We need a wafer pre-aligner for firms that build small wafer-handling tools. Their robot puts a wafer down roughly; our unit finds its centre and its notch or flat, then hands it back centred and turned, because the robot can't correct anything itself. It has to take 100, 150, 200 and 300 mm wafers (up to 0.775 mm thick, 0.13 kg) with no change parts, laid down up to 8 mm off centre. They go back within 0.1 mm and 0.1°, in 8 s or less. We expect 300 units a year, and build cost has to stay under €5,000.

It bolts to the tool's deck with four M6 screws, 200 mm apart across and 330 along, with the wafer's centre line midway between them. The wafer's underside sits 205 mm above the deck. Cables go in at one end and the robot comes from the other. The body must fit 280 wide, 390 long and 260 high (wafers may hang over it) and weigh under 11 kg. You get 24 V DC ±10%, 50 W at most, and house vacuum of -50 to -80 kPa on 6 mm tube. Customers' cables are fixed: 9-way D-subs for RS-232 and RS-485, a 25-way for the pendant, a 26-way parallel header and a 5-pole power plug. It works in a clean enclosure at 15 to 40 °C. Only the wafer's back may be touched, and nothing may shed particles on it or charge it. The host's stop contact must cut power to the motors.

We're an ordinary precision-equipment maker: our own machine shop and clean assembly benches, with suppliers nearby for castings, extrusions, sheet metal, moulding, 3D printing, grinding, plating and circuit boards.

# The design

**What the wafers ask for**

- Rim radius runs from 50 to 150 mm, and the offset adds 8 mm each way. Something must therefore shift 116 mm between chuck and sensor.
- A 57.5 mm flat on a 150 mm wafer cuts about 6 mm into the rim. The sensor must see 8 mm outward and 14 mm inward.
- A 300 mm wafer has an inertia of ½ × 0.13 × 0.15² = 0.0015 kg m². Reaching 60 rpm in 0.25 s takes 0.04 N m.

**Design decisions**

1. **Move the wafer, not the sensor.** A camera that sees a whole 300 mm wafer has only 55 mm of height above it. A fixed spindle with one long sensor needs parallel light over 116 mm, so a lens that large. A travelling sensor needs a slide of its own besides those that centre the wafer. I fix a short sensor in a tower and carry the chuck on slides. The long slide both selects the wafer size and corrects the centre.

2. **Three axes: Y, X, then rotation.** With Y alone, the offset could be turned into line and removed, but the notch would then point the wrong way and the wafer would need regripping. A short X slide avoids that. Y runs ±60 mm and X ±10 mm to the buffers. The limit switches act at ±59 and ±9.

3. **Ball screws and steppers on both slides.** A 16-tooth belt drive moves 32 mm a turn, or 0.16 mm a full step, which is already outside the tolerance. An 8 x 2 screw on a 1.8° stepper gives 0.01 mm. At 1200 rpm it makes 40 mm/s, enough because the chuck waits at the chosen size's station. Linear motors would be faster, but the cost aim rules them out. Both axes use the same type of motor, bracket, bearing set and coupling.

4. **Guides sized for a stalled chuck.** At low speed a slide pushes with 0.2 N m × 2π / 2 mm × 0.9 = 560 N. At wafer height, 162 mm above the Y screw, that makes 91 N m, and the screw's 85 mm offset from the spindle adds 48 N m of yaw. Two size 12 rails, 80 mm apart with two blocks each, are estimated to bear 280. X uses size 9, estimated to bear 150 against 80 and 26 N m.

5. **A belt-driven spindle with its own encoder.** A motor under the spindle would block the vacuum's way in. A 16 : 72 belt puts it alongside and cuts the wafer's reflected inertia to a twentieth. The encoder sits on the spindle, so belt stretch is measured. Its 10,000 lines give 40,000 counts, or 0.009°.

6. **A 50 mm chuck.** On a 100 mm wafer it leaves 25 mm of rim free for beam and robot. The outer groove seals a 46 mm circle: 1662 mm² × 0.05 MPa = 83 N at the weakest vacuum. With friction of 0.2 at about 15 mm radius it slips at 0.25 N m, above the drive's 0.2 peak. The disc is 4.5 mm thick and passes 1.5 mm over the tower's lower arm. It is ESD-grade PEEK, so that charge can drain from the wafer. A latching valve keeps its position if power fails.

7. **A shadow sensor in a 13 mm throat.** A point LED and a 35 mm lens throw parallel light past the rim onto a line CCD: 3648 × 8 µm = 29 mm, or 14.6 mm each way against the 14 mm needed. The wafer clears the throat by 6 mm. The tower stands on its own post on the base, so the covers carry none of the measurement.

8. **Shutting the slot.** The spindle's neck needs an opening 46 mm wide and about 147 long. One sheet covering it at both ends of travel would be 276 mm long and sweep 396; the case has 294 inside. Bellows would flex in two directions above the drives. I use a shield on the spindle and two sliding leaves, each taken along after 20 mm. Once a full stroke has set the leaves, every overlap is 5 mm or more. A fan in the far plate draws air down through the gaps and blows it out through a filter, about 90 mm below the wafer.

9. **A case of plates.** A tub milled from solid starts as 250 × 308 × 165 mm, or 34 kg of aluminium. A casting needs a pattern and still has every seat milled. A 10 mm base carries everything; end plates, four bars, a 3 mm top and 1.5 mm side covers close it.

10. **Rolling loops for moving lines.** Cables and hose roll in two clamped loops, which rub less than a cable chain. No wire turns with the spindle; a rotary union passes the vacuum.

11. **Stopping.** Two relays in series feed the three drivers, and the stop contact drops both. Logic has its own breaker and stays alive. Both slides are level, so no brakes are needed.

**Making 300 a year**

- Milled 6061-T6, anodised with earth contacts left bare: base, end plates, bars, carriages, brackets, housing and tower. The rail seats and shoulders on one face are cut in one holding.
- Laser-cut sheet: aluminium side covers, shield and driver plate; stainless leaves, flags and union tab.
- Turned stainless 303: shaft, spacer, collars and locknut. The shaft's bearing seat and top face are ground.
- Chuck: PEEK, turned, with milled grooves.
- Acetal: tracks and combs are milled. Only the cable-clamp halves, eight a unit and 2400 a year, justify a mould, so they have draft.
- Bearing retainers: milled 42CrMo4, nickel-plated.
- Four circuit boards, assembled outside.
- Bought: motors, drivers, guides, screws, bearings, belt, pulleys, encoder, union, optics, valve, vacuum switch, fan, connectors and fasteners.

**Assembly, from the base up**

1. Y rails, Y carriage and X rails, each pushed against its shoulder.
2. Spindle, encoder, belt and union into the X carriage on the bench; then onto its blocks.
3. X switches, union tab and X flag; ball screws, brackets and motors; then Y switches and flag.
4. Moving lines into their clamps; sensor post, driver plate and far plate.
5. Spindle cap and shield; optical head onto the post.
6. Boards into the panel, panel and bars onto the base; harnesses tied and plugged from the open sides.
7. Top plate with its leaves, then the chuck; leak and run-out tests, calibration, covers.

**Check against the brief**

- Wafer sizes: met; stations at 50 to 150 mm from the beam, where the limit switches allow 41 to 159, and 0.775 mm of wafer in a 13 mm throat.
- 8 mm offset: met in travel, with 9 mm to the limit switches on X, and on Y at both extreme stations. The sensor has less than 1 mm to spare on a 150 mm wafer's flat, so that reading is to be tested.
- 0.1 mm and 0.1°: to be tested. The slides' full steps and the encoder's counts are at least ten times finer. The spindle's full step is 0.9° / 4.5 = 0.2°, so its angle relies on microsteps checked by the encoder.
- 8 s: to be tested; about 6 s estimated, of which 3 s is the scan.
- Cost: not costed; parts and shop hours must be priced against the €5,000 before release. Steppers, shared drive parts and almost no tooling serve it.
- Mounting, centre line and 205 mm height: met; 7 mm holes at 200 × 330, the spindle's line midway between them, and the chuck's top at 205.
- Body: met against 280 × 390 × 260; 253.3 mm over the cover screws, 350 long, 230 high, without mating plugs.
- Mass: 9.5 kg estimated; to be weighed.
- Power: 1.85 A × 24 V = 44 W budgeted, or 49 W of the 50 if the current is the same at 26.4 V; to be measured, and running proved, from 21.6 to 26.4 V.
- Vacuum: met by calculation; 83 N at -50 kPa, which slips at 0.25 N m against the drive's 0.2, and, the bought valve's own orifice apart, no bore under 2.5 mm between the inlet and the chuck's grooves.
- Customers' cables: met in kind and number of ways (two 9-way D-subs, a 25-way, a 26-way header, a 5-pole inlet), all at the end away from the robot. Genders, terminal pitch and pin assignments must still be had from the buyer.
- Back contact only: met in normal running, with 6 mm free above and below the wafer and 12 mm behind it at full offset; the last weak spot below is the exception. Particles and static: to be tested.
- 15 to 40 °C: to be tested, with an estimated 18 W of mean heat.
- Stop contact: provided for; to be tested.

Weak spots, both still open:

- The neck comes within 2 mm of the leaf windows' ends with up to 560 N behind it. Hands must stay away while an axis is jogged, and normal running relies on the tool's enclosure. The pendant needs a three-position enabling switch in series with its stop contact, so that letting go or clenching cuts power to the motors. The model has only the stop contact, and the buyer must be asked whether the customers' pendants have such a switch. The pendant is plugged in only for jogging; otherwise a shorting plug takes its place. Safe jogging is still missed: before release it must be slowed to a speed, still to be found by test, at which the switch saves a pinched finger. The model doesn't have that limit.
- A wafer of 150 mm or more would strike the throat's back if it moved 20 mm from its station toward the tower (12 mm if it lies 8 mm off centre), before the buffers could stop it. The controller homes away from the tower and stops Y when the CCD goes fully dark. That stop alone comes 20 - 14.6 = 5.4 mm short of the throat's back, and beside a 150 mm wafer's flat the rim can reach 4.8 mm further than the beam sees, which leaves 0.6 mm. The controller therefore also lets Y go no more than 10 mm from the station toward the tower; centring takes 8. This firmware is still to be written, and to be tested before release.

design.py (build123d, millimetres) builds the pieces and their assembly, and ends with product, the parts list, where each made piece names the folder of its shop programs. Part 1 of 5:

FILE: design.py
"""Wafer pre-aligner for wafers of 100 to 300 mm: a vacuum chuck on Y, X and theta axes, and a line sensor over the rim."""

import math

from build123d import *


UP, DOWN, RIGHT, LEFT, FRONT, BACK = (0, 0, 1), (0, 0, -1), (1, 0, 0), (-1, 0, 0), (0, -1, 0), (0, 1, 0)
CUT = Mode.SUBTRACT

# ---------------------------------------------------------------- sizes
# Case. y = 0 is the connector panel's face.
WIDTH, CASE_H = 250, 165
DEPTH, HEIGHT = 350, 230  # overall
BASE_T, BASE_R, FLANGE = 10, 10, 21
CASE_D = DEPTH - 2 * FLANGE
PANEL_T, TOP_T, COVER_T = 8, 3, 1.5
FAR_T = 6
INNER_X, WALL_TOP = WIDTH / 2 - COVER_T, CASE_H - TOP_T
BAR_YS = (PANEL_T, CASE_D - FAR_T)
TIE_W, TIE_H, TIE_PITCH = 8, 15, 7
TIE_X, TIE_Z = INNER_X - TIE_W / 2, WALL_TOP - TIE_H / 2
SILL_W, SILL_H, SILL_END = 6, 10, 290
UPSTAND_T, UPSTAND_H, UPSTAND_SCREW_H = 6, 20, 15  # the sill bar's end, which holds the panel's foot
SILL_X = INNER_X - SILL_W / 2
AXIS_X = -10  # centre line of tower, chuck and mounting holes
MOUNT_PITCH, MOUNT_D, MOUNT_EDGE, JACK_PITCH, EARTH_X = 200, 7, 10, 20, -70
WALL_SCREW_SINK, POST_SCREW_SINK, CORNER_SINK, EDGE_SCREW_INSET, COVER_GAP = 5.5, 4.5, 3.3, 22, 0.2
BASE_CHAMFER, TOP_CHAMFER, SETTINGS_CHAMFER = 0.5, 1, 0.3
FAN_AT, FAN_W, FAN_T, FAN_PITCH, FAN_HOLE, FAN_HUB, FAN_FILTER_T = (AXIS_X, 112), 60, 15, 50, 57, 25, 8  # in the far plate

# Metric threads: pitch, clearance hole, counterbore, countersink
THREAD = {2.5: (0.45, 2.9, 5, 5.6), 3: (0.5, 3.4, 6.2, 6.72), 4: (0.7, 4.5, 8, 8.96)}
DRILL_POINT = math.tan(math.radians(20)) / 2  # height of a 140 degree point, as a share of the diameter
TAP_SHORT, TAP_MEDIUM, TAP_LONG = 6, 7, 8.5  # full thread in blind holes
CROSS_HEAD = 5.6  # ISO 7046 M3
DOWEL_D, DOWEL_TIGHT, DOWEL_SLIP, DOWEL_L, SET_SCREW_L, FLAT, CLINCH_HOLE = 3, 2.98, 3.05, 12, 5, 0.5, 4.2

# Connector panel: centres as (x, z), windows as (wide, high)
PARALLEL_AT, PARALLEL_WINDOW = (47, 145.5), (57.5, 11)
TEACH_AT, TEACH_WINDOW = (47, 125.5), (57.5, 13.5)
RS232_AT, RS485_AT, SERIAL_WINDOW = (20, 105.5), (59, 105.5), (33.5, 13.5)
DIGIT_AT, DIGIT_WINDOW = (-62, 138), (8, 12)
SETTINGS_AT, SETTINGS, SETTINGS_T, SETTINGS_R, SETTINGS_GAP = (56, 81), (60, 24), 2, 2.5, 0.3
SWITCHES_AT, SWITCHES_WINDOW = (56, 84.5), (52, 12)
POWER_X, POWER_Z = (42, 66.5, 74), (29, 44.5, 61.5)  # the stepped window's edges
BREAKER_X, BREAKER_ZS, BUTTON_X = 56.5, (55, 48), -3
INLET_AT, INLET_PITCH = (58.5, 35.5), 5.08
VAC_AT, VAC_D, VAC_OUT = (93, 65), 11, 9.5
VAC_IN, VAC_HOLE = 18, VAC_D + 0.5
LABEL, LABEL_T, LABEL_X, LABEL_Z, LABEL_PITCH = (57.5, 24), 0.2, -73, 47.5, 25
WINDOW_R, PANEL_CHAMFER = 1.2, 0.2
DSUB = {9: (24.99, 30.8, 16.33), 25: (47.04, 53.04, 38.38)}  # IEC 60807-3: posts, flange, socket shell
DSUB_PITCH, DSUB_ROWS, DSUB_FLANGE_H, DSUB_FACE, DSUB_FLANGE_T = 2.77, 2.84, 12.55, 8.5, 0.8
JACK_THREAD = (2.84, 0.635)  # 4-40 UNC
HEADER_PITCH = 2.54  # IEC 60603-13
HEADER_FLOOR, INLET_FLOOR, BREAKER_H, DIGIT_H = 3, 3, 10.5, 5.1  # heights over the board
DIGIT_BODY, DIGIT_ROOM, DIGIT_SINK = (7.6, 12.7), (11, 16), 3  # HDSP-A151, and its pocket in the panel's back

# Vacuum switch in the top plate
BEZEL_AT, BEZEL_W, BEZEL_H = (68.5, 50), 40, 5.5
BEZEL_CUT, BEZEL_SLEEVE, SWITCH_W, SWITCH_DEEP, SWITCH_PORT = 36, 14, 30, 24, (14, -32)

# Boards behind the panel, as x and z limits
BOARD_T, BOARD_HOLE, SPACER_D, SPACER_L = 1.6, 3.2, 6, 3
BOARD_Y = PANEL_T + SPACER_L
CONNECTOR_BOARD, CONTROLLER_BOARD = ((-2, 83), (22, 158)), ((-98, -8), (76, 158))
BOARD_WING, BOARD_NOTCH, BOARD_INSET = 114, 20, 4  # the connector board reaches on toward the right cover, above and below the vacuum inlet

# Wafer path
WAFER_Z, BEAM_Y = 205, 66
CHUCK_Y = BEAM_Y + 100  # mid travel, where a 200 mm wafer is scanned
WAFER_D, WAFER_T, WAFER_FLAT = 100, 0.525, 32.5  # SEMI M1
WAFER_OFFSET = (-3, 6)  # as a robot may lay it down
Y_TRAVEL, X_TRAVEL = 60, 10  # each way, to the buffers
Y_HOME = 50  # where a 300 mm wafer is scanned; the home switch is dark from here on, so homing never comes nearer to the tower

# Sensor tower
TOWER_W, TOWER_Y, TOWER_CHAMFER = 64, 20, 2.5
LEAD_HOLE, LEAD_HOLE_D = (-10, 166), 3.3  # opens into the cable way, where the lamp's lead turns down
TOWER_END, TOWER_FOOT, LID_T = 92, 162.2, 3
THROAT_Y, THROAT_Z = 46, (199, 212)
TAIL_END, TAIL_Z, POST_T, POST_TOP, POST_SINK = 31, 130, 15, 152, 7
CABLE_WAY, CABLE_WAY_D, CHANNEL_W = (LEAD_HOLE[0], 30), 11, 12  # passes the CCD cable's plug
HOLDER_D, HOLDER_Z, HOLDER_SCREW_Z = 38, (162.5, 186), 176
LENS_D, LENS_Z, LENS_H, LENS_RIM, LAMP_Z, LAMP_PITCH = 35, 183, 13, 2.5, 166, 22  # the lamp lies in the lens's focus
LAMP_WALL, LAMP_HOLE, LEAD_SLOT_W, LEAD_SLOT_END = 5, 5, 5, (LEAD_HOLE[0], -7.5, 2.5)
LEAD_GROOVE_W, LEAD_GROOVE_Z, TAIL_DOWEL_IN = 8, LAMP_Z + LEAD_SLOT_END[2], 4
LEAD_COVER_T, LEAD_COVER_Z, LEAD_COVER_YS, LEAD_COVER_PLAY = 1, TOWER_FOOT + 0.5, (47, 55), 0.6
LEAD_COVER_FLANGE, LEAD_COVER_SCREW_Z, POST_CLIP_AT = (27, 7), 157.5, (TAIL_END + 4, 105)
CCD_Z, SLIT, APERTURE, GLASS_Z, GLASS_T, LENS_ROOM = 220, (5, 33), 33, 197, 1, LENS_D + 0.2
CCD_BOARD_W, CCD_BOARD_YS, CCD_POCKET, SLIT_TOP, LAMP_BOARD_D = 44, (33, 89), (14, 45), THROAT_Z[1] + 2, 31
CCD_FILTER, CCD_BODY, CCD_BODY_H, CCD_GLASS, CCD_H = (12, 40), (10, 41.6), 3.6, (8, 38), 4.3
POST_WINDOW_W, POST_WINDOW_ZS, POST_R = 28, (40, 118), 8

# Ball guides, with two blocks on each rail
GUIDE = {
    12: dict(rail_h=8, length=195, holes=8, pitch=25, sink=4.5, block=(34.7, 27), apart=36, height=13, gap=3, screws=(15, 20), tap=3.5),
    9: dict(rail_h=6.5, length=80, holes=4, pitch=20, sink=3.5, block=(28.9, 20), apart=29.5, height=10, gap=2, screws=(10, 15), tap=3),
}
RAIL_SEAT, RAIL_ROOM = 1, 1  # rails, one rail's blocks and the nut bracket each lie against one shoulder of a seat
Y_GAUGE, X_GAUGE, Y_GUIDE_Y = 80, 84, -6
Y_BLOCK_SINK, X_BLOCK_SINK = 3, 4.5  # the screws stay 0.5 off the floor of the blocks' taps

# Carriages, measured from the chuck's axis
DECK_T, FOOT_T, BRIDGE_T = 9, 10, 8
DECK_Z = BASE_T - 2 * RAIL_SEAT + GUIDE[12]["height"]
DECK_TOP = DECK_Z + DECK_T
DECK_X, DECK_Y, DECK_WING_X, DECK_WINDOW = (-58, 93), (-52, 68), -70, (44, 40)
FOOT_Z = DECK_TOP - RAIL_SEAT + GUIDE[9]["height"]
SLIDE_L, SLIDE_XS, LUG_T = 50, (-37, 25), 12  # what runs between the buffers in Y and in X, and its lug for the ball nut
LEG_Y, FOOT_Y, BRIDGE_Z, BRIDGE_STEP_X = (25, 31), 56, 101, -23
BRIDGE_TOP = BRIDGE_Z + BRIDGE_T
NUT_BRACKET_Y, NUT_BRACKET_Z, NUT_BRACKET_H, NUT_BRACKET_FOOT = 15, DECK_TOP - RAIL_SEAT, 25, 9

# Screw drives, measured from the motor bracket's face toward the motor
SCREW_D, LEAD, SCREW_H, Y_SCREW_X, X_SCREW_Y = 8, 2, 33, -95, 46
BUFFER_L, BUFFER_H, BUFFER_PITCH, OVERRUN = 6, 15, 10, 2  # a pair of buffers gives 1 under a stalled motor
Y_SPAN, X_SPAN = (slide + 2 * (travel + BUFFER_L) for slide, travel in ((SLIDE_L, Y_TRAVEL), (SLIDE_XS[1] - SLIDE_XS[0], X_TRAVEL)))
MOTOR_W, MOTOR_L, MOTOR_PILOT, MOTOR_PITCH, MOTOR_SHAFT, MOTOR_CORNER = 42, 34, 22, 31, 5, 3  # NEMA 17
FLOOR_T, BOSS_W, BRACKET_L, MOTOR_WALL = 6, 24, 53, 5
FLOOR_PITCH, RETAINER_T, RETAINER_PITCH, SUPPORT_INSET = 33, 6, 17, 3
SCREW_BEARING, TAIL_BEARING, SPINDLE_BEARING = (6, 9.9, 17, 6), (6, 8.9, 15, 5), (15, 19.2, 28, 7)  # 706A, 696, 6902: bore, inner ring, outside, width
BEARING_LIP, BEARING_NIP, SUPPORT_L, SUPPORT_T, SUPPORT_LIP = 3, 0.4, 16, 10, 1.5
BEARINGS_END = BEARING_LIP + 2 * SCREW_BEARING[3]
BOSS_T, LOCKNUT_AT = BEARINGS_END - BEARING_NIP, BEARINGS_END + RETAINER_T
NUT_D, NUT_FLANGE_T, NUT_CIRCLE = 14, 4, 21
SHOULDER_D, TAIL_SHOULDER_D, SCREW_LAND = 14.5, 12.5, 9.5
NUT_HOLE, LUG_TOP = NUT_D + 0.5, DECK_TOP + SCREW_H + 14
COUPLING_AT, COUPLING_L, COUPLING_HUB = 25, 20, 7
STAGE_COUPLING = (16, COUPLING_L, (MOTOR_SHAFT, MOTOR_SHAFT))  # outside, length, bores

# Spindle
FOOT_D, SHAFT_D, SEAT_D, SLIP = 10, 18, SPINDLE_BEARING[0] + 0.01, 0.02
INNER_LAND, OUTER_LAND = 18.5, SPINDLE_BEARING[2] - 0.1  # what bears on one ring only
SHAFT_Z, LOWER_BEARING_Z, UPPER_BEARING_Z, SHAFT_TOP = 70, 112, 143.5, 197
SPACER_Z, SHOULDER_Z = (z + SPINDLE_BEARING[3] for z in (LOWER_BEARING_Z, UPPER_BEARING_Z))
CHUCK_SEAL, CHUCK_SEAL_Z, CHUCK_GROOVE = (15, 1.5), 187, (15.6, 2.1)  # the O-ring's bore and cord; its groove's root and width
HOUSING_FLANGE_T, HOUSING_TOP, CAP_T, LOCKNUT_L = 5, 153.5, 2.5, 5
WAVE_DS, WAVE_T, WAVE_GAP, WAVES = (23, 27.6), 0.3, 0.6, 3
HOUSING_PILOT, PILOT_L, HOUSING_LIP_D = 30, 3, 24
UNION_THREAD, UNION_THREAD_L = (5, 0.8), 6
FOOT_BORE, SHAFT_BORE, BORE_STEP_Z, FLAT_L = UNION_THREAD[0] - UNION_THREAD[1], 7, 116, 5
FINE_PITCH, RELIEF_L, THREAD_LEAD, LOCKNUT_D, LOCKNUT_FLATS = 1, 2, 0.7, 22, 19
SHAFT_THREAD_ZS = (LOWER_BEARING_Z - LOCKNUT_L - 1, LOWER_BEARING_Z - 0.5)
CHUCK_D, CHUCK_HUB, CHUCK_H, CHUCK_T, CHUCK_BORE, CHUCK_SOCKET = 50, 24, WAFER_Z - SHAFT_TOP, 4.5, 3, 14
CHUCK_CIRCLE, CHUCK_SINK = 12.5, 4
GROOVE_CIRCLES, CROSS_L, GROOVE_W, GROOVE_DEEP = (24, 34, 44), 43.5, 2, 0.6
NECK_D, NECK_TOP = 22, SHAFT_TOP - CHUCK_SOCKET - 1
ENCODER_L, ENCODER_PITCH, UNION_DROP, UNION_SPOUT = 9, 36, 10, 34.5
HUB_SCREW_L, HUB_SCREW_H = 3, 4  # in the encoder's hub
ENCODER_HUB_D = FOOT_D + 2 * HUB_SCREW_L
SPOUT_Z = SHAFT_Z - UNION_DROP

# Theta belt, 2GT
BELT_PITCH, BELT_L, BELT_W, BELT_BACK, BELT_CORD = 2, 200, 6, 0.6, 0.25  # the cords lie this far outside a pulley's teeth
PULLEY_TEETH, PULLEY_Z, PULLEY_W = (16, 72), 81, 9
PULLEY_DS = [teeth * BELT_PITCH / math.pi - 2 * BELT_CORD for teeth in PULLEY_TEETH]
MOTOR_HUB, SPINDLE_HUB = (13, (8, 14)), (18, (-8, 0))  # diameter, and heights from PULLEY_Z
MOTOR_HUB_Z, SPINDLE_HUB_Z = (sum(zs) / 2 for _, zs in (MOTOR_HUB, SPINDLE_HUB))
THETA_MOTOR_X, MOTOR_PLATE_XS, MOTOR_PLATE_W, MOTOR_PLATE_Z, BELT_ADJUST = -53, (-75, -25), 64, BRIDGE_Z - MOTOR_WALL, 4

# Telescopic cover under the slot: a shield on the spindle, then a lower and an upper leaf in two tracks
SHIELD, SHIELD_T, SHIELD_Z, SLOT_R = (76, 120), 2, HOUSING_TOP + CAP_T, NECK_D / 2 + OVERRUN
SLOT_W = 2 * (SLOT_R + X_TRAVEL)
LEAF_T, LEAF_LIP, LEAF_R, LEAF_PLAY = 1, 6, 2, 0.5
LEAF_SLIP = Y_TRAVEL / 3  # how far each sheet runs, each way, before it takes the next along
LEAF_ZS = [WALL_TOP - n * (LEAF_T + LEAF_PLAY) for n in (2, 1)]
LEAF_LS = [SHIELD[1] + 2 * n * (LEAF_SLIP + LEAF_T) for n in (1, 2)]
LEAF_WINDOWS = [(SLOT_W, 2 * (SLOT_R + n * LEAF_SLIP)) for n in (1, 2)]
LEAF_EARS = ((107, 77), (115, 117))
LEAF_YS = (CHUCK_Y + 10, TOWER_END + LEAF_PLAY + LEAF_LS[1] / 2)  # pushed back, as they pass the tower with the top plate
TRACK_XS, TRACK_L, TRACK_H, TRACK_RUN = (50, 67), 180, 6, 168
TRACK_Y = LEAF_YS[1] - (TRACK_RUN - LEAF_EARS[1][1]) / 2

# Switches, clamps and the driver plate
SENSOR_W, SENSOR_L, SENSOR_H, SENSOR_FORK, SENSOR_GAP = 6, 25.4, 12, 13, 5
SENSOR_RAIL_T, SENSOR_RAIL_W, SENSOR_PITCH, SENSOR_ADJUST, FLAG_T = 5, 26, 19, 4, 1
Y_SENSORS_AT, Y_SENSOR_STEP = (98, CHUCK_Y + 17), 64
X_SENSORS_AT, X_SENSOR_STEP = (57, -LEG_Y[1] - FLAG_T / 2), 22
X_FLAG_W, X_FLAG_XS, X_FLAG_ZS = 4, (5, 25), (41, 50, 54.5, 59)
Y_FLAG_W, Y_FLAG_REACH, Y_FLAG_DROP = 10, 33, 10
Y_STATIONS = (-Y_SENSOR_STEP, Y_HOME + Y_FLAG_W / 2, Y_SENSOR_STEP)  # near limit, home, far limit
CLAMP, CLAMP_POCKET, CLAMP_DRAFT, CLAMP_SQUEEZE = (26, 10), (13, 5), 3, 0.2
THIN_LINE, THICK_LINE = 3, 4  # the cables and the hose that clamps and clips are sized for
CLAMP_H, CLAMP_PITCH, CLAMP_LINES, CLAMP_FLARE = 5, 20, ((-5, THIN_LINE), (0, THIN_LINE), (5, THICK_LINE)), (0.8, 1.5)
TAB_T, TAB_TOP, FORK_W, SHELF_Z, SHELF_W, SHELF_L, SPOUT_D = 1.5, 73, 18, SPOUT_Z - CLAMP_H, 12, 40, 9
THETA_CLAMP, DECK_CLAMP = (50, -24), (80, -3)  # from the chuck's axis
FIXED_CLAMP_XS, FIXED_CLAMP_Y = (39, 66), 165
PLATE_X, SHEET_T, PLATE_TOP, PLATE_SHELF_YS = 85, 2, 147, (FIXED_CLAMP_Y - 16, FIXED_CLAMP_Y + 8)
PLATE_FACE, PLATE_FLANGE, PLATE_SHELF_L, PLATE_SCREW_X = PLATE_X + SHEET_T, 18, 63, PLATE_X + 12
PLATE_FOOT_YS, PLATE_STRIP_ZS, PLATE_STEP, PLATE_EDGE_Z, BEND_LEG = (42, 110), (86, 132), (80, 80), 140, 10
DRIVER_YS, DRIVER_Z, DRIVER_PITCH, DRIVER = (150, 207, 264), 108, 48, (40, 42, 12)
VALVE_AT, FILTER_AT, TEE_AT, FITTING_T = (54, VAC_AT[1]), (98, 73), (98, CASE_H + SWITCH_PORT[1]), 12
VALVE_COIL, VALVE_COIL_W = (10, 31), 18
VALVE_IN, VALVE_OUT, FILTER_PORT, TEE_PORT = 16, 17, 25, 14  # from a body's middle to the mouths of its ports
SUPPLY_TUBE, SUPPLY_BORE, TUBE, TUBE_BORE, PORT_WALL, PUSH_IN = 6, 4, 4, 2.5, 2.25, 13
ELBOW_REACH, ELBOW_STEM, ELBOW_LEG = 10.5, 12, 11  # from its corner to the port's mouth, on into the port, and to its own mouth
ELBOW_PUSH_IN, PORT_PUSH_IN = 9, 11  # the hose's depth in an elbow, and in filter and tee
ELBOW_SPLAY = 45  # degrees from plumb at the vacuum switch, which widens its hose's hanging loop
SUPPLY_TUBE_Y, SUPPLY_TUBE_L = VAC_IN - PUSH_IN, VALVE_AT[0] - VALVE_IN - VAC_IN + 2 * PUSH_IN
EAR_T, EAR_HOLE = 2, 3.2  # by which switches, encoder, fittings and drivers are screwed down

# Headers on the boards' backs as (x, z), next to the side covers and no two alike
Y_SWITCH_HEADER, STEP_HEADER, STAGE_HEADER, VACUUM_HEADER = ((98, z) for z in (35, 108, 130, 144))
POWER_HEADER = (95, 94)
CCD_HEADER, LAMP_HEADER = ((-88, z) for z in (120, 105))
LINK_MOUTHS, LINK_Z, LINK_BOW_Y = (7, -17), 134.5, 17  # TE 2-84952-6, facing each other
CCD_SOCKET, LAMP_LEADS, LAMP_LEAD_PITCH, SWITCH_PITCH = (-6, 42), (LEAD_HOLE[0], -8), 2.2, 25

# JST crimp housings: pitch, what the ends add to the width, thickness, depth in the socket
CRIMP_HOUSING = {"GH": (1.25, 1.25, 4.2, 3), "PH": (2, 1.8, 4.5, 4.5), "PA": (2, 2, 5.3, 4.5), "XA": (2.5, 2.3, 6.4, 5)}
SOCKET_PLAY, SOCKET_WALL = 0.1, 0.8

# Sockets of the bought units, each in its unit's frame: series, ways, middle of the mouth, way out
MOTOR_SOCKET = ("PH", 6, (0, -MOTOR_W / 2 - 3, 4 - MOTOR_L), FRONT)
SENSOR_SOCKET = ("GH", 3, (0, SENSOR_FORK / 2, 8.5), BACK)
ENCODER_NOSE_XS, ENCODER_NOSE_L = (3, 14), 25  # beside the key's way to the hub screw
ENCODER_SOCKET = ("GH", 6, (sum(ENCODER_NOSE_XS) / 2, -ENCODER_NOSE_L, -4), FRONT)
VALVE_SOCKET = ("PA", 2, (15.5, 0, FITTING_T + 2), UP)
VACUUM_SOCKET = ("PA", 4, (7, -10.5, -SWITCH_DEEP - 1), DOWN)
POWER_SOCKET, STEP_SOCKET, PHASE_SOCKET = ("XA", 2, (0, 0, DRIVER[2] + 3), UP), ("GH", 4, (14, 0, DRIVER[2] + 3), UP), ("XA", 4, (4, 16, DRIVER[2] + 4), BACK)

# Along the right wall power, steps and sensors each have a lane, tied into a slot of every comb
POWER_LANE, STEP_LANE, SENSE_LANE, SILL_LANE = 99, 117, 135, 28
COMB_T, COMB_LUG, SILL_LUG, COMB_SPINE, COMB_SLOT, COMB_FINGER, COMB_R = 8, 5.5, 3, 3, 13, 4, 1.6
COMB_SCREW_Z, COMB_TIPS, COMB_AHEAD, STRAP_PITCH = 151, INNER_X - 0.5, 15, 6  # a comb stands this far ahead of a driver's middle; a cable tie's two holes
COMB_BACK, SILL_COMB_BACK = (INNER_X - bar - COMB_LUG for bar in (TIE_W, SILL_W))
RISER_EYE = (COMB_BACK + 4.5, (POWER_LANE + STEP_LANE) / 2)  # for the tie that holds the Y motor's cable to a comb's back
CLIP_REACH, CLIP_H, CLIP_T, FAN_EXIT_Z, FAN_LEAD_Z, THETA_LEAD_Z, HOSE_CLIP_AT = 7, 3, 1.6, 130, 137, 92, (161, 134)
FLOOR_LINE = (106, 19)  # the corner of the Y motor's cable on the base
VALVE_FORK, STAGE_FORK, TOWER_FORK = (115, 56, POWER_LANE), (85, 223, 137), (AXIS_X + CABLE_WAY[0], 28, 150)  # where harnesses branch
X_JACKET_END, FAN_PLUGS_AT = (100, 180, DECK_TOP + SCREW_H), (114, 273, SENSE_LANE)
EDGING_YS, EDGING_T, EDGING_LEG = (195, 255), 1, 2.5  # where the stage's cables cross the driver plate

# Rolling loops: length from clamp to clamp, y of the bend's centre at mid travel, and the clamp halves that close on the fixed and the moving end
LOOPS = {"spindle": (236, 97, (5, 2)), "deck": (244, 124, (7, 4))}


# ---------------------------------------------------------------- hole patterns
def row(count, pitch, middle=0):
    return [middle + (k - (count - 1) / 2) * pitch for k in range(count)]


def pair(pitch, middle=0):
    return row(2, pitch, middle)


def grid(us, vs):
    return [(u, v) for u in us for v in vs]


def square(pitch):
    return grid(pair(pitch), pair(pitch))


def shifted(points, by):
    return [(u + by[0], v + by[1]) for u, v in points]


def at_z(points, z):
    return [(x, y, z) for x, y in points]


def at_y(points, y):
    return [(x, y, z) for x, z in points]


def at_x(points, x):
    return [(x, y, z) for y, z in points]


def board_holes(limits):
    return grid(*((low + BOARD_INSET, high - BOARD_INSET) for low, high in limits))


def dsub_contacts(ways):
    return grid(row(ways // 2 + 1, DSUB_PITCH), [DSUB_ROWS / 2]) + grid(row(ways // 2, DSUB_PITCH), [-DSUB_ROWS / 2])


def rail_holes(size):
    return row(GUIDE[size]["holes"], GUIDE[size]["pitch"])


def block_holes(size):
    return grid(*map(pair, GUIDE[size]["screws"]))


def on_rails(guides, size):
    return [guide * Pos(x, 0, 0) for guide in guides for x in pair(GUIDE[size]["apart"])]


def seen_from(place, points):
    """Points of a placed unit, in the plan of what carries it."""
    return [tuple((place * Pos(*point)).position)[:2] for point in points]


WALL_SCREW_XS = row(4, 68)
CORNER_HOLES = grid(pair(2 * TIE_X), pair(TIE_PITCH, TIE_Z))
TOP_SCREW_YS, COVER_SCREW_YS, SILL_SCREW_YS = (row(n, pitch, CASE_D / 2) for n, pitch in ((4, 70), (4, 85), (3, 110)))
PANEL_EDGE_HOLES = grid([PANEL_T / 2], (BASE_T + EDGE_SCREW_INSET, WALL_TOP - EDGE_SCREW_INSET))
COVER_HOLES = PANEL_EDGE_HOLES + grid(COVER_SCREW_YS, (BASE_T + SILL_H / 2, TIE_Z))  # those along the bars
COMB_YS, SILL_COMB_YS = [78, *(y - COMB_AHEAD for y in DRIVER_YS)], row(3, 66, 144)  # clear of the key for the drivers' and the fittings' screws
FLOOR_CLIPS = [Pos(x, FLOOR_LINE[1] + CLIP_REACH, BASE_T) * Rot(0, 0, -90) for x in (-10, 70)] + [Pos(FLOOR_LINE[0] + CLIP_REACH, 38, BASE_T) * Rot(0, 0, 180)]
SETTINGS_HOLES = grid(pair(50), [-7])
PORT_HOLES = [(47, 136), (2, 115.5), (39.5, 115), (79, 115.5), (39.5, 96), (42, 26), (79, 42)]  # spacers here lead each plug's force into the panel
CONNECTOR_HOLES = board_holes(CONNECTOR_BOARD) + PORT_HOLES + grid([BOARD_WING - BOARD_INSET], (26, 79, 117, 154))
PANEL_BOARD_HOLES = CONNECTOR_HOLES + board_holes(CONTROLLER_BOARD)
PANEL_FOOT_HOLES = grid(pair(2 * SILL_X), [BASE_T + UPSTAND_SCREW_H])
FAN_HOLES, FAN_FILTER_HOLES = (shifted(zip(pair(FAN_PITCH), pair(way * FAN_PITCH)), FAN_AT) for way in (1, -1))
FAN_CLIP_AT, THETA_CLIP_AT = (70, FAN_LEAD_Z + CLIP_REACH), (10, THETA_LEAD_Z - CLIP_REACH)
JACK_POSTS = [(x, z) for (middle, z), ways in ((TEACH_AT, 25), (RS232_AT, 9), (RS485_AT, 9)) for x in pair(DSUB[ways][0], middle)]
POST_Y = TAIL_END + POST_T / 2
POST_HOLES, POST_DOWELS = grid(row(3, 25), [POST_Y]), grid(pair(25), [POST_Y])
TAIL_HOLES, TAIL_DOWELS = grid(pair(50), (135, 146)), grid(pair(40), [140.5])
LEAD_COVER_HOLES, TRACK_HOLES = grid(pair(20, CABLE_WAY[0]), [LEAD_COVER_SCREW_Z]), grid([62.5], row(3, 75))
TRACKS = [Pos(AXIS_X, TRACK_Y, 0) * Rot(0, 0, turn) for turn in (0, 180)]
TOP_TRACK_HOLES = [hole for track in TRACKS for hole in seen_from(track, TRACK_HOLES)]
LID_HOLES, CCD_HOLES = grid(pair(55), (TOWER_Y + 8, TOWER_END - 8)), grid(pair(34), (40, 82))
NUT_HOLES = grid(pair(NUT_CIRCLE * math.cos(math.radians(30))), pair(NUT_CIRCLE * math.sin(math.radians(30))))
NUT_BRACKET_AT, NUT_BRACKET_HOLES = (Y_SCREW_X - AXIS_X, NUT_BRACKET_Y), grid(pair(32), [0])
BRACKET_HOLES, BRACKET_DOWELS = grid((6, 34), pair(FLOOR_PITCH)), grid([20], pair(FLOOR_PITCH))
RETAINER_HOLES, BUFFER_HOLES = at_x(shifted(square(RETAINER_PITCH), (0, SCREW_H)), 0), grid(pair(BUFFER_PITCH), [BUFFER_H])
SUPPORT_HOLES, SUPPORT_DOWELS = grid([-SUPPORT_T / 2], pair(FLOOR_PITCH)), grid([-12.5], pair(FLOOR_PITCH))
Y_DRIVE = Pos(Y_SCREW_X, CHUCK_Y + (SLIDE_L - Y_SPAN) / 2, BASE_T) * Rot(0, 0, -90)
X_DRIVE_ON_DECK = Pos(SLIDE_XS[1] + X_TRAVEL + BUFFER_L, X_SCREW_Y, DECK_TOP)
Y_GUIDES = [Pos(x, Y_GUIDE_Y, BASE_T - RAIL_SEAT) * Rot(0, 0, 90) for x in pair(Y_GAUGE)]
X_GUIDES = [Pos(0, y, DECK_TOP - RAIL_SEAT) for y in pair(X_GAUGE)]
Y_BLOCK_HOLES, X_BLOCK_HOLES = ([hole for place in on_rails(guides, size) for hole in seen_from(place, block_holes(size))] for guides, size in ((Y_GUIDES, 12), (X_GUIDES, 9)))
HOUSING_HOLES, ENCODER_HOLES, MOTOR_PLATE_HOLES = grid(pair(24), pair(54)), grid([0], pair(ENCODER_PITCH)), grid([-31], pair(sum(LEG_Y)))
THETA_MOTOR_HOLES = shifted(square(MOTOR_PITCH), (THETA_MOTOR_X, 0))
CHUCK_HOLES = grid(pair(CHUCK_CIRCLE), [0]) + grid([0], pair(CHUCK_CIRCLE))
X_FLAG_HOLES, Y_FLAG_HOLES = grid((10, 20), [54.5]), grid((80, 88), [Y_SENSORS_AT[1] - CHUCK_Y])
TAB_HOLES = grid(pair(sum(LEG_Y)), [TAB_TOP - 4.5])
Y_SENSOR_RAIL_HOLES, X_SENSOR_RAIL_HOLES = grid(pair(Y_SENSOR_STEP), [0]), grid([0], pair(14))
Y_SENSOR_RAIL = Pos(*Y_SENSORS_AT, BASE_T) * Rot(0, 0, 90)
CLAMP_HOLES = grid(pair(CLAMP_PITCH), [0])
FIXED_CLAMPS = grid(FIXED_CLAMP_XS, [FIXED_CLAMP_Y])
FIXED_CLAMP_HOLES = [hole for clamp in FIXED_CLAMPS for hole in shifted(CLAMP_HOLES, clamp)]
PLATE_FOOT_HOLES, PLATE_END_HOLES = grid([PLATE_SCREW_X], (50, 100)), grid([PLATE_SCREW_X], (96, 122))
DRIVER_HOLES = [(y, DRIVER_Z) for middle in DRIVER_YS for y in pair(DRIVER_PITCH, middle)]
VALVE_HOLES, FILTER_HOLES, TEE_HOLES = [(-5, 7), (6, -6)], [(-6.5, -14), (6.5, 14)], [(-7, -7), (7, -7)]
FITTING_HOLES = shifted(VALVE_HOLES, VALVE_AT) + shifted(FILTER_HOLES, FILTER_AT) + shifted(TEE_HOLES, TEE_AT)
PLATE_FACE_HOLES = [*DRIVER_HOLES, *FITTING_HOLES, HOSE_CLIP_AT]


def drive_holes(span):
    return BRACKET_HOLES + shifted(SUPPORT_HOLES, (-span, 0))


def drive_dowels(span):
    return BRACKET_DOWELS + shifted(SUPPORT_DOWELS, (-span, 0))


# ---------------------------------------------------------------- features
def facing(point, way):
    return Plane(point, x_dir=BACK if way[0] else RIGHT, z_dir=way)


def block(xs, ys, zs, mode=Mode.ADD, radius=0, along=UP):
    """A rectangle extruded between limits, its corners rounded as seen along an axis."""
    dx, dy, dz = (abs(high - low) for low, high in (xs, ys, zs))
    wide, high, deep = {UP: (dx, dy, dz), RIGHT: (dy, dz, dx), FRONT: (dx, dz, dy)}[along]
    with BuildSketch(facing([sum(limits) / 2 for limits in (xs, ys, zs)], along)) as outline:
        RectangleRounded(wide, high, radius) if radius else Rectangle(wide, high)
    extrude(outline.sketch, deep / 2, both=True, mode=mode)


def pad(size, zs, at=(0, 0), radius=0, mode=Mode.ADD):
    block(pair(size[0], at[0]), pair(size[1], at[1]), zs, mode, radius)


def prism(corners, plane, deep, mode=Mode.ADD):
    """An outline of (u, v) or (u, v, radius) corners, extruded from a plane."""
    with BuildSketch(plane) as outline:
        Polygon(*[corner[:2] for corner in corners], align=None)
        for u, v, radius in (corner for corner in corners if len(corner) == 3):
            fillet(outline.vertices().sort_by_distance((u, v, 0))[0], radius)
    extrude(outline.sketch, deep, dir=plane.z_dir, mode=mode)


def both_sides(corners):
    return corners + [(-u, *rest) for u, *rest in reversed(corners)]


def chamfered(xs, ys, zs, corner):
    with BuildSketch(Plane((sum(xs) / 2, sum(ys) / 2, zs[0]))) as outline:
        Rectangle(xs[1] - xs[0], ys[1] - ys[0])
        chamfer(outline.vertices(), corner)
    extrude(outline.sketch, zs[1] - zs[0])


def hexagon(flats, zs, mode=Mode.ADD):
    with BuildSketch(Plane.XY.offset(zs[0])) as outline:
        RegularPolygon(flats / 2, 6, major_radius=False)
    extrude(outline.sketch, zs[1] - zs[0], mode=mode)


def turned(profile, mode=Mode.ADD):
    """A profile of (diameter, z), revolved about z."""
    with BuildSketch(Plane.YZ) as section:
        Polygon(*[(d / 2, z) for d, z in profile], align=None)
    revolve(section.sketch, Axis.Z, mode=mode)


def neck(d, root, z, length):
    """The four corners of a square groove in a turned profile, from z on."""
    return [(d, z), (root, z), (root, z + length), (d, z + length)]


def seal_groove(d, groove, z):
    root, wide = groove
    return neck(d, root, z - wide / 2, wide)


def rods(points, way, d, length, mode=Mode.ADD):
    with Locations(*[facing(point, way) for point in points]):
        Cylinder(d / 2, length, align=(Align.CENTER, Align.CENTER, Align.MIN), mode=mode)


def disc(d, zs, mode=Mode.ADD):
    rods([(0, 0, zs[0])], UP, d, zs[1] - zs[0], mode)


def drilled(points, way, d, deep):
    rods(points, way, d, deep, CUT)


def coned(points, way, mouth, d, deep, start=0):
    with Locations(*[facing(point, way).offset(start) for point in points]):
        Cone(mouth / 2, d / 2, deep, align=(Align.CENTER, Align.CENTER, Align.MIN), mode=CUT)


def blind(points, way, d, deep):
    """A hole that ends in the point of a 140 degree drill."""
    drilled(points, way, d, deep)
    coned(points, way, d, 0, DRILL_POINT * d, deep)


def tapped(points, way, size, deep):
    pitch = THREAD[size][0]
    blind(points, way, size - pitch, deep + 2 * pitch)
    drilled(points, way, size, deep)


def cleared(points, way, size, deep):
    drilled(points, way, THREAD[size][1], deep)


def slotted(points, length, deep):
    """Slots along x for M3 screws, up from z = 0."""
    with BuildSketch() as slots:
        with Locations(*points):
            SlotCenterToCenter(length, THREAD[3][1])
    extrude(slots.sketch, deep, mode=CUT)


def counterbored(points, way, size, deep, sink):
    cleared(points, way, size, deep)
    drilled(points, way, THREAD[size][2], sink)


def countersunk(points, way, size, deep):
    _, hole, _, mouth = THREAD[size]
    drilled(points, way, hole, deep)
    coned(points, way, mouth, hole, (mouth - hole) / 2)


def seat(points, way, d, deep, lead_in=0.4):
    drilled(points, way, d, deep)
    coned(points, way, d + 2 * lead_in, d, lead_in)


def flat(d, z, length=6, deep=FLAT):
    """A flat for a set screw, on the +x side of a shaft."""
    block((d / 2 - deep, d), pair(d), pair(length, z), CUT)


def bent(corner, legs, t):
    """The section of a sheet bent square at an inside radius of t: its outer corner, and the signed lengths of both legs."""
    (u, v), (du, dv) = corner, legs
    tu, tv = math.copysign(t, du), math.copysign(t, dv)
    return [(u, v, 2 * t), (u + du, v), (u + du, v + tv), (u + tu, v + tv, t), (u + tu, v + dv), (u, v + dv)]


def d_shape(wide, high, radius, zs, mode=Mode.ADD):
    """A D-sub shell's outline, its flanks at 10 degrees."""
    slope = math.tan(math.radians(10))
    top = wide / 2 + radius * (math.tan(math.radians(50)) - 1)
    low = top - high * slope
    corners = [(-top, high / 2, radius), (-low, -high / 2, radius), (low, -high / 2, radius), (top, high / 2, radius)]
    prism(corners, Plane.XY.offset(zs[0]), zs[1] - zs[0], mode)


def crimp_socket(series, ways, at, out, shroud=True):  # without its contacts
    """A unit's socket for a crimp housing."""
    pitch, ends, thick, deep = CRIMP_HOUSING[series]
    for grow, mode in [(SOCKET_WALL, Mode.ADD)] * shroud + [(SOCKET_PLAY, CUT)]:
        with BuildSketch(facing(at, out)) as outline:
            Rectangle(ways * pitch + ends + 2 * grow, thick + 2 * grow)
        extrude(outline.sketch, -deep - grow, mode=mode)


# ---------------------------------------------------------------- case
def make_base_plate():
    mount_ys = pair(DEPTH - 2 * MOUNT_EDGE, CASE_D / 2)
    mounts = grid(pair(MOUNT_PITCH, AXIS_X), mount_ys)
    jacks = [(jack, y) for x, y in mounts for jack in pair(JACK_PITCH, x)]
    with BuildPart() as base:
        pad((WIDTH, DEPTH), (0, BASE_T), (0, CASE_D / 2), BASE_R)
        chamfer(base.edges().group_by(Axis.Z)[-1] + base.edges().group_by(Axis.Z)[0], BASE_CHAMFER)
        seat(at_z(mounts, BASE_T), DOWN, MOUNT_D, BASE_T, 0.6)
        seat(at_z(jacks + [(EARTH_X, mount_ys[0])], BASE_T), DOWN, 4, BASE_T, 0.3)
        # Rail seats and fixings inside the case
        for x in pair(Y_GAUGE, AXIS_X):
            pad((12 + RAIL_ROOM, GUIDE[12]["length"] + 8), (BASE_T - RAIL_SEAT, BASE_T), (x + RAIL_ROOM / 2, CHUCK_Y + Y_GUIDE_Y), 3.5, CUT)
            drilled([(x, CHUCK_Y + Y_GUIDE_Y + y, 0) for y in rail_holes(12)], UP, 3, BASE_T)
        counterbored(at_z(grid(WALL_SCREW_XS, [CASE_D - FAR_T / 2]), 0), UP, 3, BASE_T, WALL_SCREW_SINK)
        counterbored(at_z(shifted(POST_HOLES, (AXIS_X, 0)), 0), UP, 4, BASE_T, POST_SCREW_SINK)
        drilled(at_z(shifted(POST_DOWELS, (AXIS_X, 0)) + seen_from(Y_DRIVE, drive_dowels(Y_SPAN)), 0), UP, DOWEL_TIGHT, BASE_T)
        drilled(at_z(seen_from(Y_DRIVE, drive_holes(Y_SPAN)), 0), UP, 4, BASE_T)
        small = grid(pair(2 * SILL_X), SILL_SCREW_YS) + PLATE_FOOT_HOLES + seen_from(Y_SENSOR_RAIL, Y_SENSOR_RAIL_HOLES)
        drilled(at_z(small + [tuple(clip.position)[:2] for clip in FLOOR_CLIPS], 0), UP, 3, BASE_T)
    return base.part


def end_plate(t):
    """Lies face up: x across, y the height over the floor."""
    block(pair(2 * INNER_X), (BASE_T, WALL_TOP), (-t, 0))
    counterbored(at_z(CORNER_HOLES, 0), DOWN, 3, t, CORNER_SINK)


def make_connector_panel():
    (x0, x1, x2), (z0, z1, z2), through, r = POWER_X, POWER_Z, (-PANEL_T, 0), WINDOW_R
    windows = [(PARALLEL_WINDOW, PARALLEL_AT), (TEACH_WINDOW, TEACH_AT), (SERIAL_WINDOW, RS232_AT), (SERIAL_WINDOW, RS485_AT), (DIGIT_WINDOW, DIGIT_AT)]
    with BuildPart() as panel:
        end_plate(PANEL_T)
        for size, at in windows:
            pad(size, through, at, r, CUT)
        prism([(x0, z0, r), (x2, z0, r), (x2, z1, r), (x1, z1), (x1, z2, r), (x0, z2, r)], Plane.XY.offset(-PANEL_T), PANEL_T, CUT)
        pad([side + 2 * SETTINGS_GAP for side in SETTINGS], (-SETTINGS_T, 0), SETTINGS_AT, SETTINGS_R + SETTINGS_GAP, CUT)
        pad(SWITCHES_WINDOW, through, SWITCHES_AT, 2.5, CUT)
        drilled([(*VAC_AT, 0)], DOWN, VAC_HOLE, PANEL_T)
        chamfer(panel.edges().group_by(Axis.Z)[-1], PANEL_CHAMFER)
        drilled(at_z(shifted(SETTINGS_HOLES, SETTINGS_AT), 0), DOWN, 3, PANEL_T)
        for x, way in ((-INNER_X, RIGHT), (INNER_X, LEFT)):
            tapped([(x, z, -y) for y, z in PANEL_EDGE_HOLES], way, 3, TAP_SHORT)
        pad(DIGIT_ROOM, (-PANEL_T, DIGIT_SINK - PANEL_T), DIGIT_AT, 3, CUT)
        tapped(at_z(PANEL_BOARD_HOLES + PANEL_FOOT_HOLES, -PANEL_T), UP, 3, 5)
    return panel.part


def make_far_plate():
    def from_behind(points):
        return [(-x, z, 0) for x, z in points]

    with BuildPart() as plate:
        end_plate(FAR_T)
        tapped([(x, BASE_T, -FAR_T / 2) for x in WALL_SCREW_XS], BACK, 3, TAP_MEDIUM)
        counterbored(from_behind(PLATE_END_HOLES), DOWN, 3, FAR_T, CORNER_SINK)
        drilled(from_behind([FAN_AT]), DOWN, FAN_HOLE, FAR_T)
        drilled(from_behind([*FAN_HOLES, *FAN_FILTER_HOLES, FAN_CLIP_AT]), DOWN, 3, FAR_T)
    return plate.part


def make_tie_bar():
    with BuildPart() as bar:
        block(pair(TIE_W), BAR_YS, pair(TIE_H))
        for y, way in zip(BAR_YS, (BACK, FRONT)):
            tapped([(0, y, z) for z in pair(TIE_PITCH)], way, 3, TAP_LONG)
        tapped([(0, y, TIE_H / 2) for y in TOP_SCREW_YS], DOWN, 3, TAP_SHORT)
        drilled(at_x(grid(COVER_SCREW_YS, [0]) + grid(COMB_YS, [COMB_SCREW_Z - TIE_Z]), -TIE_W / 2), RIGHT, 3, TIE_W)
    return bar.part


def make_sill_bar():
    back = PANEL_T + UPSTAND_T
    with BuildPart() as bar:
        prism([(PANEL_T, 0), (SILL_END, 0), (SILL_END, SILL_H), (back, SILL_H, 2.1), (back, UPSTAND_H), (PANEL_T, UPSTAND_H)], Plane.YZ.offset(-SILL_W / 2), SILL_W)
        cleared([(0, PANEL_T, UPSTAND_SCREW_H)], BACK, 3, UPSTAND_T)
        cleared([(0, y, 0) for y in SILL_SCREW_YS], UP, 3, SILL_H)
        drilled([(-SILL_W / 2, y, SILL_H / 2) for y in COVER_SCREW_YS + SILL_COMB_YS], RIGHT, 3, SILL_W)
    return bar.part


def make_side_cover():
    with BuildPart() as cover:
        block((0, CASE_D), (BASE_T + COVER_GAP, WALL_TOP - COVER_GAP), (0, COVER_T))
        cleared(at_z(COVER_HOLES, 0), UP, 3, COVER_T)
    return cover.part


def make_top_plate():
    tower, slot, end = TOWER_W / 2 + 0.5, SLOT_W / 2, CHUCK_Y + Y_TRAVEL + SLOT_R
    side = [(tower, TOWER_Y - 0.5, 2.5), (tower, TOWER_END + 0.5, 2.5), (slot, TOWER_END + 0.5), (slot, end, SLOT_R)]
    with BuildPart() as top:
        block(pair(WIDTH), (0, CASE_D), (0, TOP_T))
        chamfer(top.edges().group_by(Axis.Z)[-1], TOP_CHAMFER)
        # Openings for tower, spindle and vacuum switch, and the screws
        prism(both_sides(side), Plane((AXIS_X, 0, 0)), TOP_T, CUT)
        pad((BEZEL_CUT, BEZEL_CUT), (0, TOP_T), BEZEL_AT, 2, CUT)
        countersunk(at_z(grid(pair(2 * TIE_X), TOP_SCREW_YS) + TOP_TRACK_HOLES, TOP_T), DOWN, 3, TOP_T)
    return top.part


def make_settings_cover():
    with BuildPart() as cover:
        pad(SETTINGS, (-SETTINGS_T, 0), radius=SETTINGS_R)
        chamfer(cover.edges().group_by(Axis.Z)[-1], SETTINGS_CHAMFER)
        seat(at_z(SETTINGS_HOLES, 0), DOWN, THREAD[3][1], SETTINGS_T, (CROSS_HEAD - THREAD[3][1]) / 2)
    return cover.part


def make_label():
    with BuildPart() as label:
        pad(LABEL, (0, LABEL_T))
    return label.part


# ---------------------------------------------------------------- telescopic cover and exhaust
def make_slot_shield():
    """Travels with the spindle in X and Y, under the lower leaf's window, and pushes that leaf by its lips."""
    with BuildPart() as shield:
        pad(SHIELD, (0, SHIELD_T), radius=4)
        disc(NECK_D + 1, (0, SHIELD_T), CUT)
        seat(at_z(square(MOTOR_PITCH), SHIELD_T), DOWN, THREAD[3][1], SHIELD_T, (CROSS_HEAD - THREAD[3][1]) / 2)
    return shield.part

def cover_leaf(k):
    """Slides on its ears; the sheet below pushes it by the lips at its ends. Each sheet overlaps the opening over it by 5 or more."""
    wide = SHIELD[0]
    with BuildPart() as leaf:
        pad(LEAF_EARS[k], (0, LEAF_T), radius=LEAF_R)
        for end in pair(LEAF_LS[k]):
            prism(bent((end, LEAF_T), (-end, -LEAF_LIP), LEAF_T), Plane.YZ.offset(-wide / 2), wide)
        pad(LEAF_WINDOWS[k], (0, LEAF_T), radius=SLOT_R, mode=CUT)
    return leaf.part


def make_lower_leaf():
    return cover_leaf(0)


def make_upper_leaf():
    return cover_leaf(1)


def make_leaf_track():  # its acetal is a static-dissipative grade
    """Hangs under the top plate, with a step for each leaf; the steps' ends stop them. z is the height over the floor."""
    with BuildPart() as track:
        block(TRACK_XS, pair(TRACK_L), (WALL_TOP - TRACK_H, WALL_TOP), radius=2)
        for (wide, _), z in zip(LEAF_EARS, LEAF_ZS):
            pad((wide + 2 * LEAF_PLAY, TRACK_RUN), (z, WALL_TOP), radius=LEAF_R + 0.2, mode=CUT)
        cleared(at_z(TRACK_HOLES, WALL_TOP), DOWN, 3, TRACK_H)
    return track.part


def fan_frame(t):
    pad((FAN_W, FAN_W), (0, t), radius=4)
    disc(FAN_HOLE, (0, t), CUT)
    cleared(at_z(square(FAN_PITCH), 0), UP, 3, t)


def fan_struts(zs):
    for size in ((FAN_HOLE + 1, 2), (2, FAN_HOLE + 1)):
        pad(size, zs)


def make_fan():  # frame and rotor as one
    """z = 0 is its outlet."""
    with BuildPart() as fan:
        fan_frame(FAN_T)
        fan_struts((0, 2))
        disc(FAN_HUB, (0, FAN_T - 1))
        with PolarLocations(18, 7):
            with Locations((0, 0, 8.5)):
                Box(17, 12, 1, rotation=(50, 0, 0))
    return fan.part


def make_fan_filter():  # frame and grille without the mat
    grille = (FAN_FILTER_T - 1.5, FAN_FILTER_T)
    with BuildPart() as cassette:
        fan_frame(FAN_FILTER_T)
        for d in (45, 31, 17):
            disc(d, grille)
            disc(d - 3, grille, CUT)
        fan_struts(grille)
    return cassette.part


# ---------------------------------------------------------------- sensor tower
def make_sensor_post():
    ys = (TAIL_END, TAIL_END + POST_T)
    with BuildPart() as post:
        block(pair(TOWER_W), ys, (BASE_T, POST_TOP))
        block(pair(POST_WINDOW_W), ys, POST_WINDOW_ZS, CUT, POST_R, FRONT)
        tapped(at_z(POST_HOLES, BASE_T), UP, 4, 12)
        blind(at_z(POST_DOWELS, BASE_T), UP, DOWEL_D - 0.2, 9)
        drilled(at_z(POST_DOWELS, BASE_T), UP, DOWEL_SLIP, 8)
        counterbored(at_y(TAIL_HOLES, TAIL_END + POST_T), FRONT, 4, POST_T, POST_SINK)
        drilled(at_y(TAIL_DOWELS, TAIL_END), BACK, DOWEL_TIGHT, POST_T)
        tapped(at_x([POST_CLIP_AT], -TOWER_W / 2), RIGHT, 3, TAP_SHORT)
    return post.part


def make_sensor_frame():
    top, beam = HEIGHT - LID_T, (0, BEAM_Y)
    with BuildPart() as frame:
        chamfered(pair(TOWER_W), (TOWER_Y, TOWER_END), (TAIL_Z, top), TOWER_CHAMFER)
        drilled(at_y([LEAD_HOLE], TOWER_Y), BACK, LEAD_HOLE_D, CABLE_WAY[1] - TOWER_Y)
        # Tail and throat
        block(pair(TOWER_W), (TAIL_END, TOWER_END), (TAIL_Z, TOWER_FOOT), CUT)
        block(pair(TOWER_W), (THROAT_Y, TOWER_END + 10), THROAT_Z, CUT, 5.5, RIGHT)
        tapped(at_y(TAIL_HOLES, TAIL_END), FRONT, 4, TAIL_END - TOWER_Y)
        drilled(at_y(TAIL_DOWELS, TAIL_END), FRONT, DOWEL_SLIP, TAIL_END - TOWER_Y)
        drilled(at_y(LEAD_COVER_HOLES, TAIL_END), FRONT, 3, TAIL_END - TOWER_Y)
        cleared(at_y(LEAD_COVER_HOLES, TOWER_Y), BACK, 3, TAIL_END - TOWER_Y - TAP_MEDIUM)
        # Lamp room in the lower arm; the lead lies in a groove over the lead cover, and comes down with the holder
        block(pair(LEAD_GROOVE_W, CABLE_WAY[0]), (CABLE_WAY[1], BEAM_Y), (TOWER_FOOT, LEAD_GROOVE_Z), CUT)
        seat([(*beam, TOWER_FOOT)], UP, HOLDER_D, HOLDER_Z[1] - TOWER_FOOT)
        drilled([(*beam, HOLDER_Z[1])], UP, LENS_ROOM, GLASS_Z + GLASS_T - HOLDER_Z[1])
        drilled([(*beam, GLASS_Z)], UP, APERTURE, 4)
        drilled([(TOWER_W / 2, BEAM_Y, HOLDER_SCREW_Z)], LEFT, 3, TOWER_W / 2)
        cleared([(TOWER_W / 2, BEAM_Y, HOLDER_SCREW_Z)], LEFT, 3, 6)
        # CCD room in the upper arm, and the cable way down the back
        block(pair(CCD_BOARD_W + 2), (TOWER_Y + 3, TOWER_END - 2.5), (CCD_Z, top), CUT, 3.5)
        pad(CCD_POCKET, (SLIT_TOP, CCD_Z), beam, 2.5, CUT)
        pad(SLIT, (THROAT_Z[1] - 1, CCD_Z), beam, 2.2, CUT)
        drilled([(*CABLE_WAY, TOWER_FOOT)], UP, CABLE_WAY_D, CCD_Z - TOWER_FOOT)
        with BuildSketch(Plane((CABLE_WAY[0], TAIL_END, TAIL_Z))):
            SlotCenterToCenter(2 * (TAIL_END - CABLE_WAY[1]), CHANNEL_W, rotation=90)
        extrude(amount=TOWER_FOOT - TAIL_Z, mode=CUT)
        tapped(at_z(CCD_HOLES, CCD_Z), DOWN, 3, 5.5)
        tapped(at_z(LID_HOLES, top), DOWN, 2.5, TAP_SHORT)
    return frame.part


def make_lead_cover():
    """Shuts the lamp's lead in, from the top of the post along the groove and into the holder's slot."""
    x, (arm, tongue), zs = CABLE_WAY[0], LEAD_COVER_YS, (LEAD_COVER_Z, LEAD_COVER_Z + LEAD_COVER_T)
    wide, (flange_w, flange_h) = LEAD_GROOVE_W - LEAD_COVER_PLAY, LEAD_COVER_FLANGE
    with BuildPart() as cover:
        block(pair(flange_w, x), (TAIL_END, TAIL_END + LEAD_COVER_T), pair(flange_h, LEAD_COVER_SCREW_Z), radius=1, along=FRONT)
        prism(bent((TAIL_END, zs[1]), (arm - TAIL_END, LEAD_COVER_SCREW_Z - zs[1]), LEAD_COVER_T), Plane.YZ.offset(x - wide / 2), wide)
        block(pair(LEAD_SLOT_W - LEAD_COVER_PLAY, x), (arm, tongue), zs)
        cleared(at_y(LEAD_COVER_HOLES, TAIL_END), BACK, 3, LEAD_COVER_T)
    return cover.part


def make_sensor_lid():
    with BuildPart() as lid:
        chamfered(pair(TOWER_W), (TOWER_Y, TOWER_END), (0, LID_T), TOWER_CHAMFER)
        chamfer(lid.edges().group_by(Axis.Z)[-1], TOP_CHAMFER)
        countersunk(at_z(LID_HOLES, LID_T), DOWN, 2.5, LID_T)
    return lid.part


def make_lens_holder():
    """z = 0 is the lamp board's seat."""
    (low, top), lens, outside, bore = (z - LAMP_Z for z in HOLDER_Z), LENS_Z - LAMP_Z, HOLDER_D - 0.04, LENS_D + 0.1
    with BuildPart() as holder:
        turned([(APERTURE, low), (outside, low), (outside, top - 0.4), (outside - 0.8, top), (bore, top), (bore, lens),
                (APERTURE, lens), (APERTURE, LAMP_WALL), (LAMP_HOLE + 2 * LAMP_WALL - 1, LAMP_WALL), (LAMP_HOLE, 0.5), (LAMP_HOLE, 0), (APERTURE, 0)])
        drilled([(x, 0, 0) for x in pair(LAMP_PITCH)], UP, 3, LAMP_WALL)
        x, y, z = LEAD_SLOT_END
        block(pair(LEAD_SLOT_W, x), (-HOLDER_D, y), (low, z), CUT)
        drilled([LEAD_SLOT_END], DOWN, LEAD_SLOT_W, z - low)
        flat(HOLDER_D, HOLDER_SCREW_Z - LAMP_Z, FLAT_L)
    return holder.part


def make_lens():
    with BuildPart() as lens:
        with BuildSketch(Plane.XZ):
            with BuildLine():
                Polyline((0, LENS_H), (0, 0), (LENS_D / 2, 0), (LENS_D / 2, LENS_RIM))
                Bezier((0, LENS_H), (LENS_D / 4, LENS_H), (LENS_D / 2, LENS_RIM))
            make_face()
        revolve(axis=Axis.Z)
    return lens.part
